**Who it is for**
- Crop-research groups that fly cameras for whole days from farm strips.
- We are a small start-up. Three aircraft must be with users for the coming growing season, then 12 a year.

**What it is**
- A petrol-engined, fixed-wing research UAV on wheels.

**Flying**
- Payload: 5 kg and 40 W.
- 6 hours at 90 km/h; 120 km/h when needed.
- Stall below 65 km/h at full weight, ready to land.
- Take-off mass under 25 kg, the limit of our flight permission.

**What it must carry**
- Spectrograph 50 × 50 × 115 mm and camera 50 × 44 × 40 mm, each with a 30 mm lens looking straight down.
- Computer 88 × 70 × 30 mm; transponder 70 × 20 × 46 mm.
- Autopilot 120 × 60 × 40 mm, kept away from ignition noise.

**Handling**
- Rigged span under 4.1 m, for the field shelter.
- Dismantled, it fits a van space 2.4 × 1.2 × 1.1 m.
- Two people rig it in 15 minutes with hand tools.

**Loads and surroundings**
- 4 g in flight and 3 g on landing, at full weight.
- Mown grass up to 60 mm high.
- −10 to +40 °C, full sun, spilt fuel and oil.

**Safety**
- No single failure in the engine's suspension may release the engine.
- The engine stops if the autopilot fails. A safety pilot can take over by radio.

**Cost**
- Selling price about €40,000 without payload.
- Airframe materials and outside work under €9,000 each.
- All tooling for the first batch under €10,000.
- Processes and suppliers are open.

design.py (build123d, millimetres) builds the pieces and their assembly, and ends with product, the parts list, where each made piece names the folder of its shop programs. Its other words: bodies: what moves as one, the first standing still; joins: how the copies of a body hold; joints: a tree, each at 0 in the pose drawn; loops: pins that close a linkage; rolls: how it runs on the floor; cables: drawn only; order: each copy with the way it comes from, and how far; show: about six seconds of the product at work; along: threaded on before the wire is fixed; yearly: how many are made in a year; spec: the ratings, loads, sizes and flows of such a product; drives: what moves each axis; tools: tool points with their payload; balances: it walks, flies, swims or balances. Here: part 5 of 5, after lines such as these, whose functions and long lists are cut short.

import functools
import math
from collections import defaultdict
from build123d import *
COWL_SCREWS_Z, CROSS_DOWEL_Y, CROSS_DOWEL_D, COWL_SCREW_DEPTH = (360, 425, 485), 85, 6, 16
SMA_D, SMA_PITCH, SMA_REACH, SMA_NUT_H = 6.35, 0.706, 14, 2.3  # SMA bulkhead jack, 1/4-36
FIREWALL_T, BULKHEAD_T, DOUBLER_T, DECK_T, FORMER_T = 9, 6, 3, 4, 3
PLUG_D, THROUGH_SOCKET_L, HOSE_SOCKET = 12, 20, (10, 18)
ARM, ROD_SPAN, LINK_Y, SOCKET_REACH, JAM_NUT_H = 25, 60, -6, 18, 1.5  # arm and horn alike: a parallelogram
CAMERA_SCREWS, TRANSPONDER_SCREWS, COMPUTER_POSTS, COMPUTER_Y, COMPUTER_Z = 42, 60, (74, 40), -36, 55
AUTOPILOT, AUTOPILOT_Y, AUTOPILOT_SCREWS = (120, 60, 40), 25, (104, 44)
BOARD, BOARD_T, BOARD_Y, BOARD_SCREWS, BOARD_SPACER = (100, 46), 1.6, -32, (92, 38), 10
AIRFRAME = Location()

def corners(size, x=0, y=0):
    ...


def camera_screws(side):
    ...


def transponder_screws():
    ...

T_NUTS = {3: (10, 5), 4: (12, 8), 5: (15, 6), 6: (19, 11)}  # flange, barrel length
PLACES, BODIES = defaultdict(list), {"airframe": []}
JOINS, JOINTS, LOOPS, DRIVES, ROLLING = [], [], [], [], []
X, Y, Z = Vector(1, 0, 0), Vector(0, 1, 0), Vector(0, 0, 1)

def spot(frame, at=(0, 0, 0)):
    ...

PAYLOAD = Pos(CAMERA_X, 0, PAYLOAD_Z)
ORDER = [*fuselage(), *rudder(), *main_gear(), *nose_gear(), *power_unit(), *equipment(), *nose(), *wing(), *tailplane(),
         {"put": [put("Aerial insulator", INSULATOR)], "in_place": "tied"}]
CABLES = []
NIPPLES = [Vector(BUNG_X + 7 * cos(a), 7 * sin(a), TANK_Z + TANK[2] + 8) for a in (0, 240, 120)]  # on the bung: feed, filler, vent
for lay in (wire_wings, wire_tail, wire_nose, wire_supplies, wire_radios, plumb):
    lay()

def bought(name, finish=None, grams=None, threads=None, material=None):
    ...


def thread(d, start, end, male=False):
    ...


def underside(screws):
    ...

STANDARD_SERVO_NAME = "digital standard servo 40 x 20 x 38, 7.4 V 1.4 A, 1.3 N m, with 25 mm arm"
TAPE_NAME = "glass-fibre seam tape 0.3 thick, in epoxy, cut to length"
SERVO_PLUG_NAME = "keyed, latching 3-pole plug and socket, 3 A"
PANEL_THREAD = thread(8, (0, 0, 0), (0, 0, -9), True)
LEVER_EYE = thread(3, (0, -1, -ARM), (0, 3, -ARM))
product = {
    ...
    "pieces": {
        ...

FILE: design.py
        "Servo socket": bought(SERVO_PLUG_NAME, "white plastic", 0.5),
        "Servo plug": bought(SERVO_PLUG_NAME, "white plastic", 0.3),
        "Standard servo": bought(STANDARD_SERVO_NAME, "black plastic", 54),
        "Standard servo arm": bought(STANDARD_SERVO_NAME, "aluminium", 4, [LEVER_EYE]),
        "Link ball": bought("ball link M3 with 6 mm ball stud", "brass", 1.4, [thread(3, (0, 5, 0), (0, 12, 0), True)]),
        "Link socket": bought("ball link M3 with 6 mm ball stud", "black plastic", 0.5, [thread(3, (SOCKET_REACH, 0, 0), (8, 0, 0))]),
        "Pushrod": bought("ROD M3x40"),
        "Throttle rod": bought("ROD M3x70"),
        "Main tyre": bought("model aircraft tyre 5.5 in, foam-filled", "black rubber", 190, material="rubber"),
        "Nose tyre": bought("model aircraft tyre 4.5 in, foam-filled", "black rubber", 115, material="rubber"),
        "Bearing outer ring": bought("BEARING 688"),
        "Bearing inner ring": bought("BEARING 688"),
        "Avionics battery": bought("Li-ion pack 3S2P 11.1 V 7 Ah with protection, 10 A fuse and thermistor", "#2a56a8 plastic", 310),
        "Servo battery": bought("Li-ion pack 2S2P 7.4 V 7 Ah with protection, 12 A fuse and thermistor", "#2a56a8 plastic", 210),
        "Ignition battery": bought("Li-ion pack 2S2P 7.4 V 7 Ah with protection, 3 A fuse and thermistor", "#2a56a8 plastic", 210),
        "Battery strap": bought("hook-and-loop strap 20 x 250", "black fabric", 4, material="fabric"),
        "Tank strap": bought("hook-and-loop strap 20 x 700", "black fabric", 11, material="fabric"),
        "Deck tape": bought(TAPE_NAME, "#dfe3d0 plastic", 8),
        "Belly tape": bought(TAPE_NAME, "#dfe3d0 plastic", 13),
        "Bay tape": bought(TAPE_NAME, "#dfe3d0 plastic", 3),
        "Fin tape": bought(TAPE_NAME, "#dfe3d0 plastic", 4),
        "Left nose tape": bought(TAPE_NAME, "#dfe3d0 plastic", 18),
        "Right nose tape": bought(TAPE_NAME, "#dfe3d0 plastic", 18),
        "Left spar bead": bought("epoxy resin, thickened with cotton flock", "#d9d2b4 plastic", 22),
        "Right spar bead": bought("epoxy resin, thickened with cotton flock", "#d9d2b4 plastic", 22),
        "Bung": bought("expanding tank stopper 24 for petrol, with three nipples, clunk and filter", "black rubber", 30, material="rubber NBR"),
        "Fuel filler": bought("self-closing fuel filler valve with nipple for tube of 3 bore", "aluminium", 6, [PANEL_THREAD]),
        "Tank vent": bought("tank vent with gauze flame trap and nipple for tube of 3 bore", "aluminium", 4, [PANEL_THREAD]),
        "Rocker switch": bought("SWITCH rocker"),  # the sealed type, 16 A
        "Charge socket": bought("M8 panel socket, 3 poles, 4 A", "black plastic", 2, [PANEL_THREAD]),
        "Ignition lamp": bought("sealed LED panel lamp M8, 7.4 V 15 mA, with resistor", "aluminium", 3, [PANEL_THREAD]),
        "Payload fuse": bought("fuse holder with 5 A blade fuse and adhesive pad", "black plastic", 6),
        "Grommet": bought("rubber grommet, 17 bore, for a 21 hole in 9 sheet", "black rubber", 2, material="rubber NBR"),
        "Hose coupling": bought("plug-in nipple with push-in union for 3 mm tube", "black plastic", 1),
        "Hose socket": bought("O-ring socket with releasable push-in union for 3 mm tube", "black plastic", 2),
        "Receiver": bought("radio-control receiver for the safety pilot, 5 V, with serial output, two aerial inputs and adhesive pad", "black plastic", 12),
        "Changeover module": bought("servo decoder 5 V with eight outputs and a changeover switch between two serial inputs", "black plastic", 5),
        "Lock washer M3": bought("ribbed lock washer, Schnorr S3", "blackened steel", 0.05),
        "Lock washer M4": bought("ribbed lock washer, Schnorr S4", "blackened steel", 0.1),
        "Lock washer M5": bought("ribbed lock washer, Schnorr S5", "blackened steel", 0.2),
        "Lock washer M6": bought("ribbed lock washer, Schnorr S6", "blackened steel", 0.25),
        "Set screw M3": bought("ISO4026 M3x6"),
        "Jam nut": bought("ISO4035 M3"),
        "Panel nut": bought("ISO4035 M8x1"),
        "Static port": bought("static pressure port, push-in for 3 mm tube", "aluminium", 2),
        "Pitot tube": bought("pitot tube 4 x 130", "stainless steel", 8),
        "Long whip": bought("whip aerial 900 MHz with SMA plug", "black rubber", 14, [thread(SMA_D, (0, 0, SMA_NUT_H), (0, 0, 8))]),
        "Short whip": bought("whip aerial 2.4 GHz with SMA plug", "black rubber", 8, [thread(SMA_D, (0, 0, SMA_NUT_H), (0, 0, 8))]),
        "Aerial jack": bought("long SMA bulkhead jack with coaxial pigtail", "brass", 4, [thread(SMA_D, (0, 0, SMA_REACH), (0, 0, 1), True)]),
        "Aerial nut": bought("SMA bulkhead nut 1/4-36 with washer", "brass", 0.7, [thread(SMA_D, (0, 0, 0), (0, 0, SMA_NUT_H))]),
        "Aerial insulator": bought("wire aerial insulator 9 x 30", "white plastic", 1),
        "GPS aerial": bought("GPS patch aerial with adhesive pad", "black plastic", 30),
        "Autopilot": bought("autopilot 4 W with two diode-coupled supply inputs 6 to 18 V, serial servo output, gyros, accelerometers, air data, GPS and 900 MHz radio", "#3b3f46 plastic", 220, underside(corners(AUTOPILOT_SCREWS))),
        "Camera": bought("colour camera 1280 x 1024 with lens, 12 V 3 W", "black plastic", 160, underside(camera_screws(0))),
        "Spectrograph": bought("580-band spectrograph with its camera, 12 V 4 W", "aluminium", 450, underside(camera_screws(0))),
        "Transponder": bought("radar transponder with altitude encoder and aerial, 12 V 8 W", "#a82020 plastic", 110, underside(transponder_screws())),
        "Computer": bought("payload computer with 2.4 GHz radio, 12 V 20 W", "aluminium", 230),
        "Plug": bought("keyed 6-pole plug 12, 10 A", "#2f8f4e plastic", 3),
        "Socket": bought("keyed 6-pole socket 12, 10 A", "#2f8f4e plastic", 3),
        "Through socket": bought("keyed 6-pole through socket 12, 5 A, one end for a screw-lock plug", "#2f8f4e plastic", 5, [thread(8, (0, 0, -THROUGH_SOCKET_L), (0, 0, 7 - THROUGH_SOCKET_L))]),
        "Loom plug": bought("keyed 6-pole screw-lock plug 12, 5 A", "black plastic", 4, [thread(8, (0, 0, 0), (0, 0, -6), True)]),
        "Computer post": bought("hexagon spacer M3 x 55", "aluminium", 3, [thread(3, (0, 0, 0), (0, 0, COMPUTER_Z))]),
        "Board spacer": bought("hexagon spacer M3 x 10", "brass", 1.5, [thread(3, (0, 0, 0), (0, 0, BOARD_SPACER))]),
        "Tail sleeve": bought("spacer sleeve 4.2 x 6 x 16", "aluminium", 0.6),
        "Cross dowel": bought("cross dowel M3, 6 x 9", "zinc steel", 1.6, [thread(3, (-CROSS_DOWEL_D / 2, 0, -FIREWALL_T / 2), (CROSS_DOWEL_D / 2, 0, -FIREWALL_T / 2))]),
        "T-nut M3": bought("T-nut M3", "zinc steel", 1, [thread(3, (0, 0, 1.2), (0, 0, -T_NUTS[3][1]))]),
        "T-nut M4": bought("T-nut M4", "zinc steel", 1.6, [thread(4, (0, 0, 1.2), (0, 0, -T_NUTS[4][1]))]),
        "T-nut M5": bought("T-nut M5", "zinc steel", 2.4, [thread(5, (0, 0, 1.2), (0, 0, -T_NUTS[5][1]))]),
        "T-nut M6": bought("T-nut M6", "zinc steel", 4, [thread(6, (0, 0, 1.2), (0, 0, -T_NUTS[6][1]))]),
        "Insert M3": bought("INSERT M3x5"),
        "Insert M5": bought("INSERT M5x7"),
        "Dowel": bought("ISO2338 6x20"),
        "Washer M4": bought("ISO7089 M4"),
        "Washer M5": bought("ISO7089 M5"),
        "Nut M3": bought("ISO10511 M3"),
        "Nut M8": bought("ISO7040 M8"),
        "Nut M10": bought("ISO4032 M10"),
        "Set screw M4": bought("ISO4026 M4x6"),
        "Set screw M5": bought("ISO4026 M5x8"),
        "Servo screw": bought("TAPPING 2.2x6.5"),
        "Bracket screw": bought("TAPPING 2.9x9.5"),
        "Cowl screw": bought("ISO7380 M3x16"),
        "Screw M3x6": bought("ISO7380 M3x6"),
        "Screw M3x8": bought("ISO7380 M3x8"),
        "Screw M3x10": bought("ISO4762 M3x10"),
        "Screw M4x8": bought("ISO7380 M4x8"),
        "Screw M4x12": bought("ISO4762 M4x12"),
        "Screw M4x16": bought("ISO4762 M4x16"),
        "Screw M4x25": bought("ISO7380 M4x25"),
        "Screw M5x10": bought("ISO7380 M5x10"),
        "Screw M5x12": bought("ISO7380 M5x12"),
        "Screw M5x16": bought("ISO4762 M5x16"),
        "Screw M5x25": bought("ISO4762 M5x25"),
        "Screw M5x35": bought("ISO4762 M5x35"),
        "Screw M5x55": bought("ISO4762 M5x55"),
        "Screw M6x20": bought("ISO7380 M6x20"),
    },
    "bodies": BODIES,
    "joins": JOINS,
    "joints": JOINTS,
    "loops": LOOPS,
    "drives": DRIVES,  # a servo turns its surface by a 1:1 parallelogram, and a flap by 1.8:1 or more; the engine gives its torque at full throttle and holds no position
    "balances": True,
    "rolls": {"along": [1, 0, 0], "wheels": ROLLING},
    "tools": [{"on": "Payload tray-1", "at": spot(PAYLOAD, (0, 0, 50)), "payload_kg": 5}],
    # Rails: servo pack 7.4 V, 10 A peak, on AWG 16 by its rocker and the servo board to the eight servos; the changeover module gives their pulses,
    # from the serial commands of the autopilot or of the safety pilot's receiver, and the board gives module and receiver their 5 V. Ignition pack 7.4 V, 0.6 A, by its rocker (the stop switch, with its lamp) into
    # the board, through the relay, and out by a second plug to the ignition module; the relay drops, and the engine stops, when the
    # autopilot's contact opens. Avionics pack 11.1 V, 4 A, on AWG 16 by its rocker to the autopilot (4 W), and from the same switched terminal by
    # a 5 A fuse to the payload (40 W). The autopilot's second input hangs on the servo rail: it reports that voltage, and runs on it if the
    # avionics pack fails. The regulator charges all three packs (44 + 15 + 5 W of 100), from the alternator or, on the ground, from the
    # socket. The Hall sensor feeds the ignition module, which passes the speed to the autopilot.
    "cables": CABLES,
    "order": ORDER,
    "show": [{"move": {"propeller": 360, "left aileron": 20, "right aileron": -20, "rudder": 30, "steering": 30, "elevator": 20}, "seconds": 1},
             {"move": {"propeller": 1080, "left aileron": -20, "right aileron": 20, "rudder": -30, "steering": -30, "elevator": -20}, "seconds": 1.5},
             {"move": {"propeller": 1800, "left aileron": 0, "right aileron": 0, "rudder": 0, "steering": 0, "elevator": 0, "left flap": 40, "right flap": 40, "throttle": 37}, "seconds": 1},
             {"move": {"propeller": 4680, "roll": 1500, "elevator": 15}, "seconds": 2.5, "steady": True}],
    "spec": {"grams": 15000, "size": [None, 3660, None],  # an estimate: 14 kg empty, and the 1 kg of payload that is drawn
             "flows": [{"of": "petrol", "bar": 0, "in": spot(AIRFRAME, NIPPLES[1] - Z), "out": spot(AIRFRAME, NIPPLES[0] - Z), "bore": 2.5}]},  # through the vented tank
}
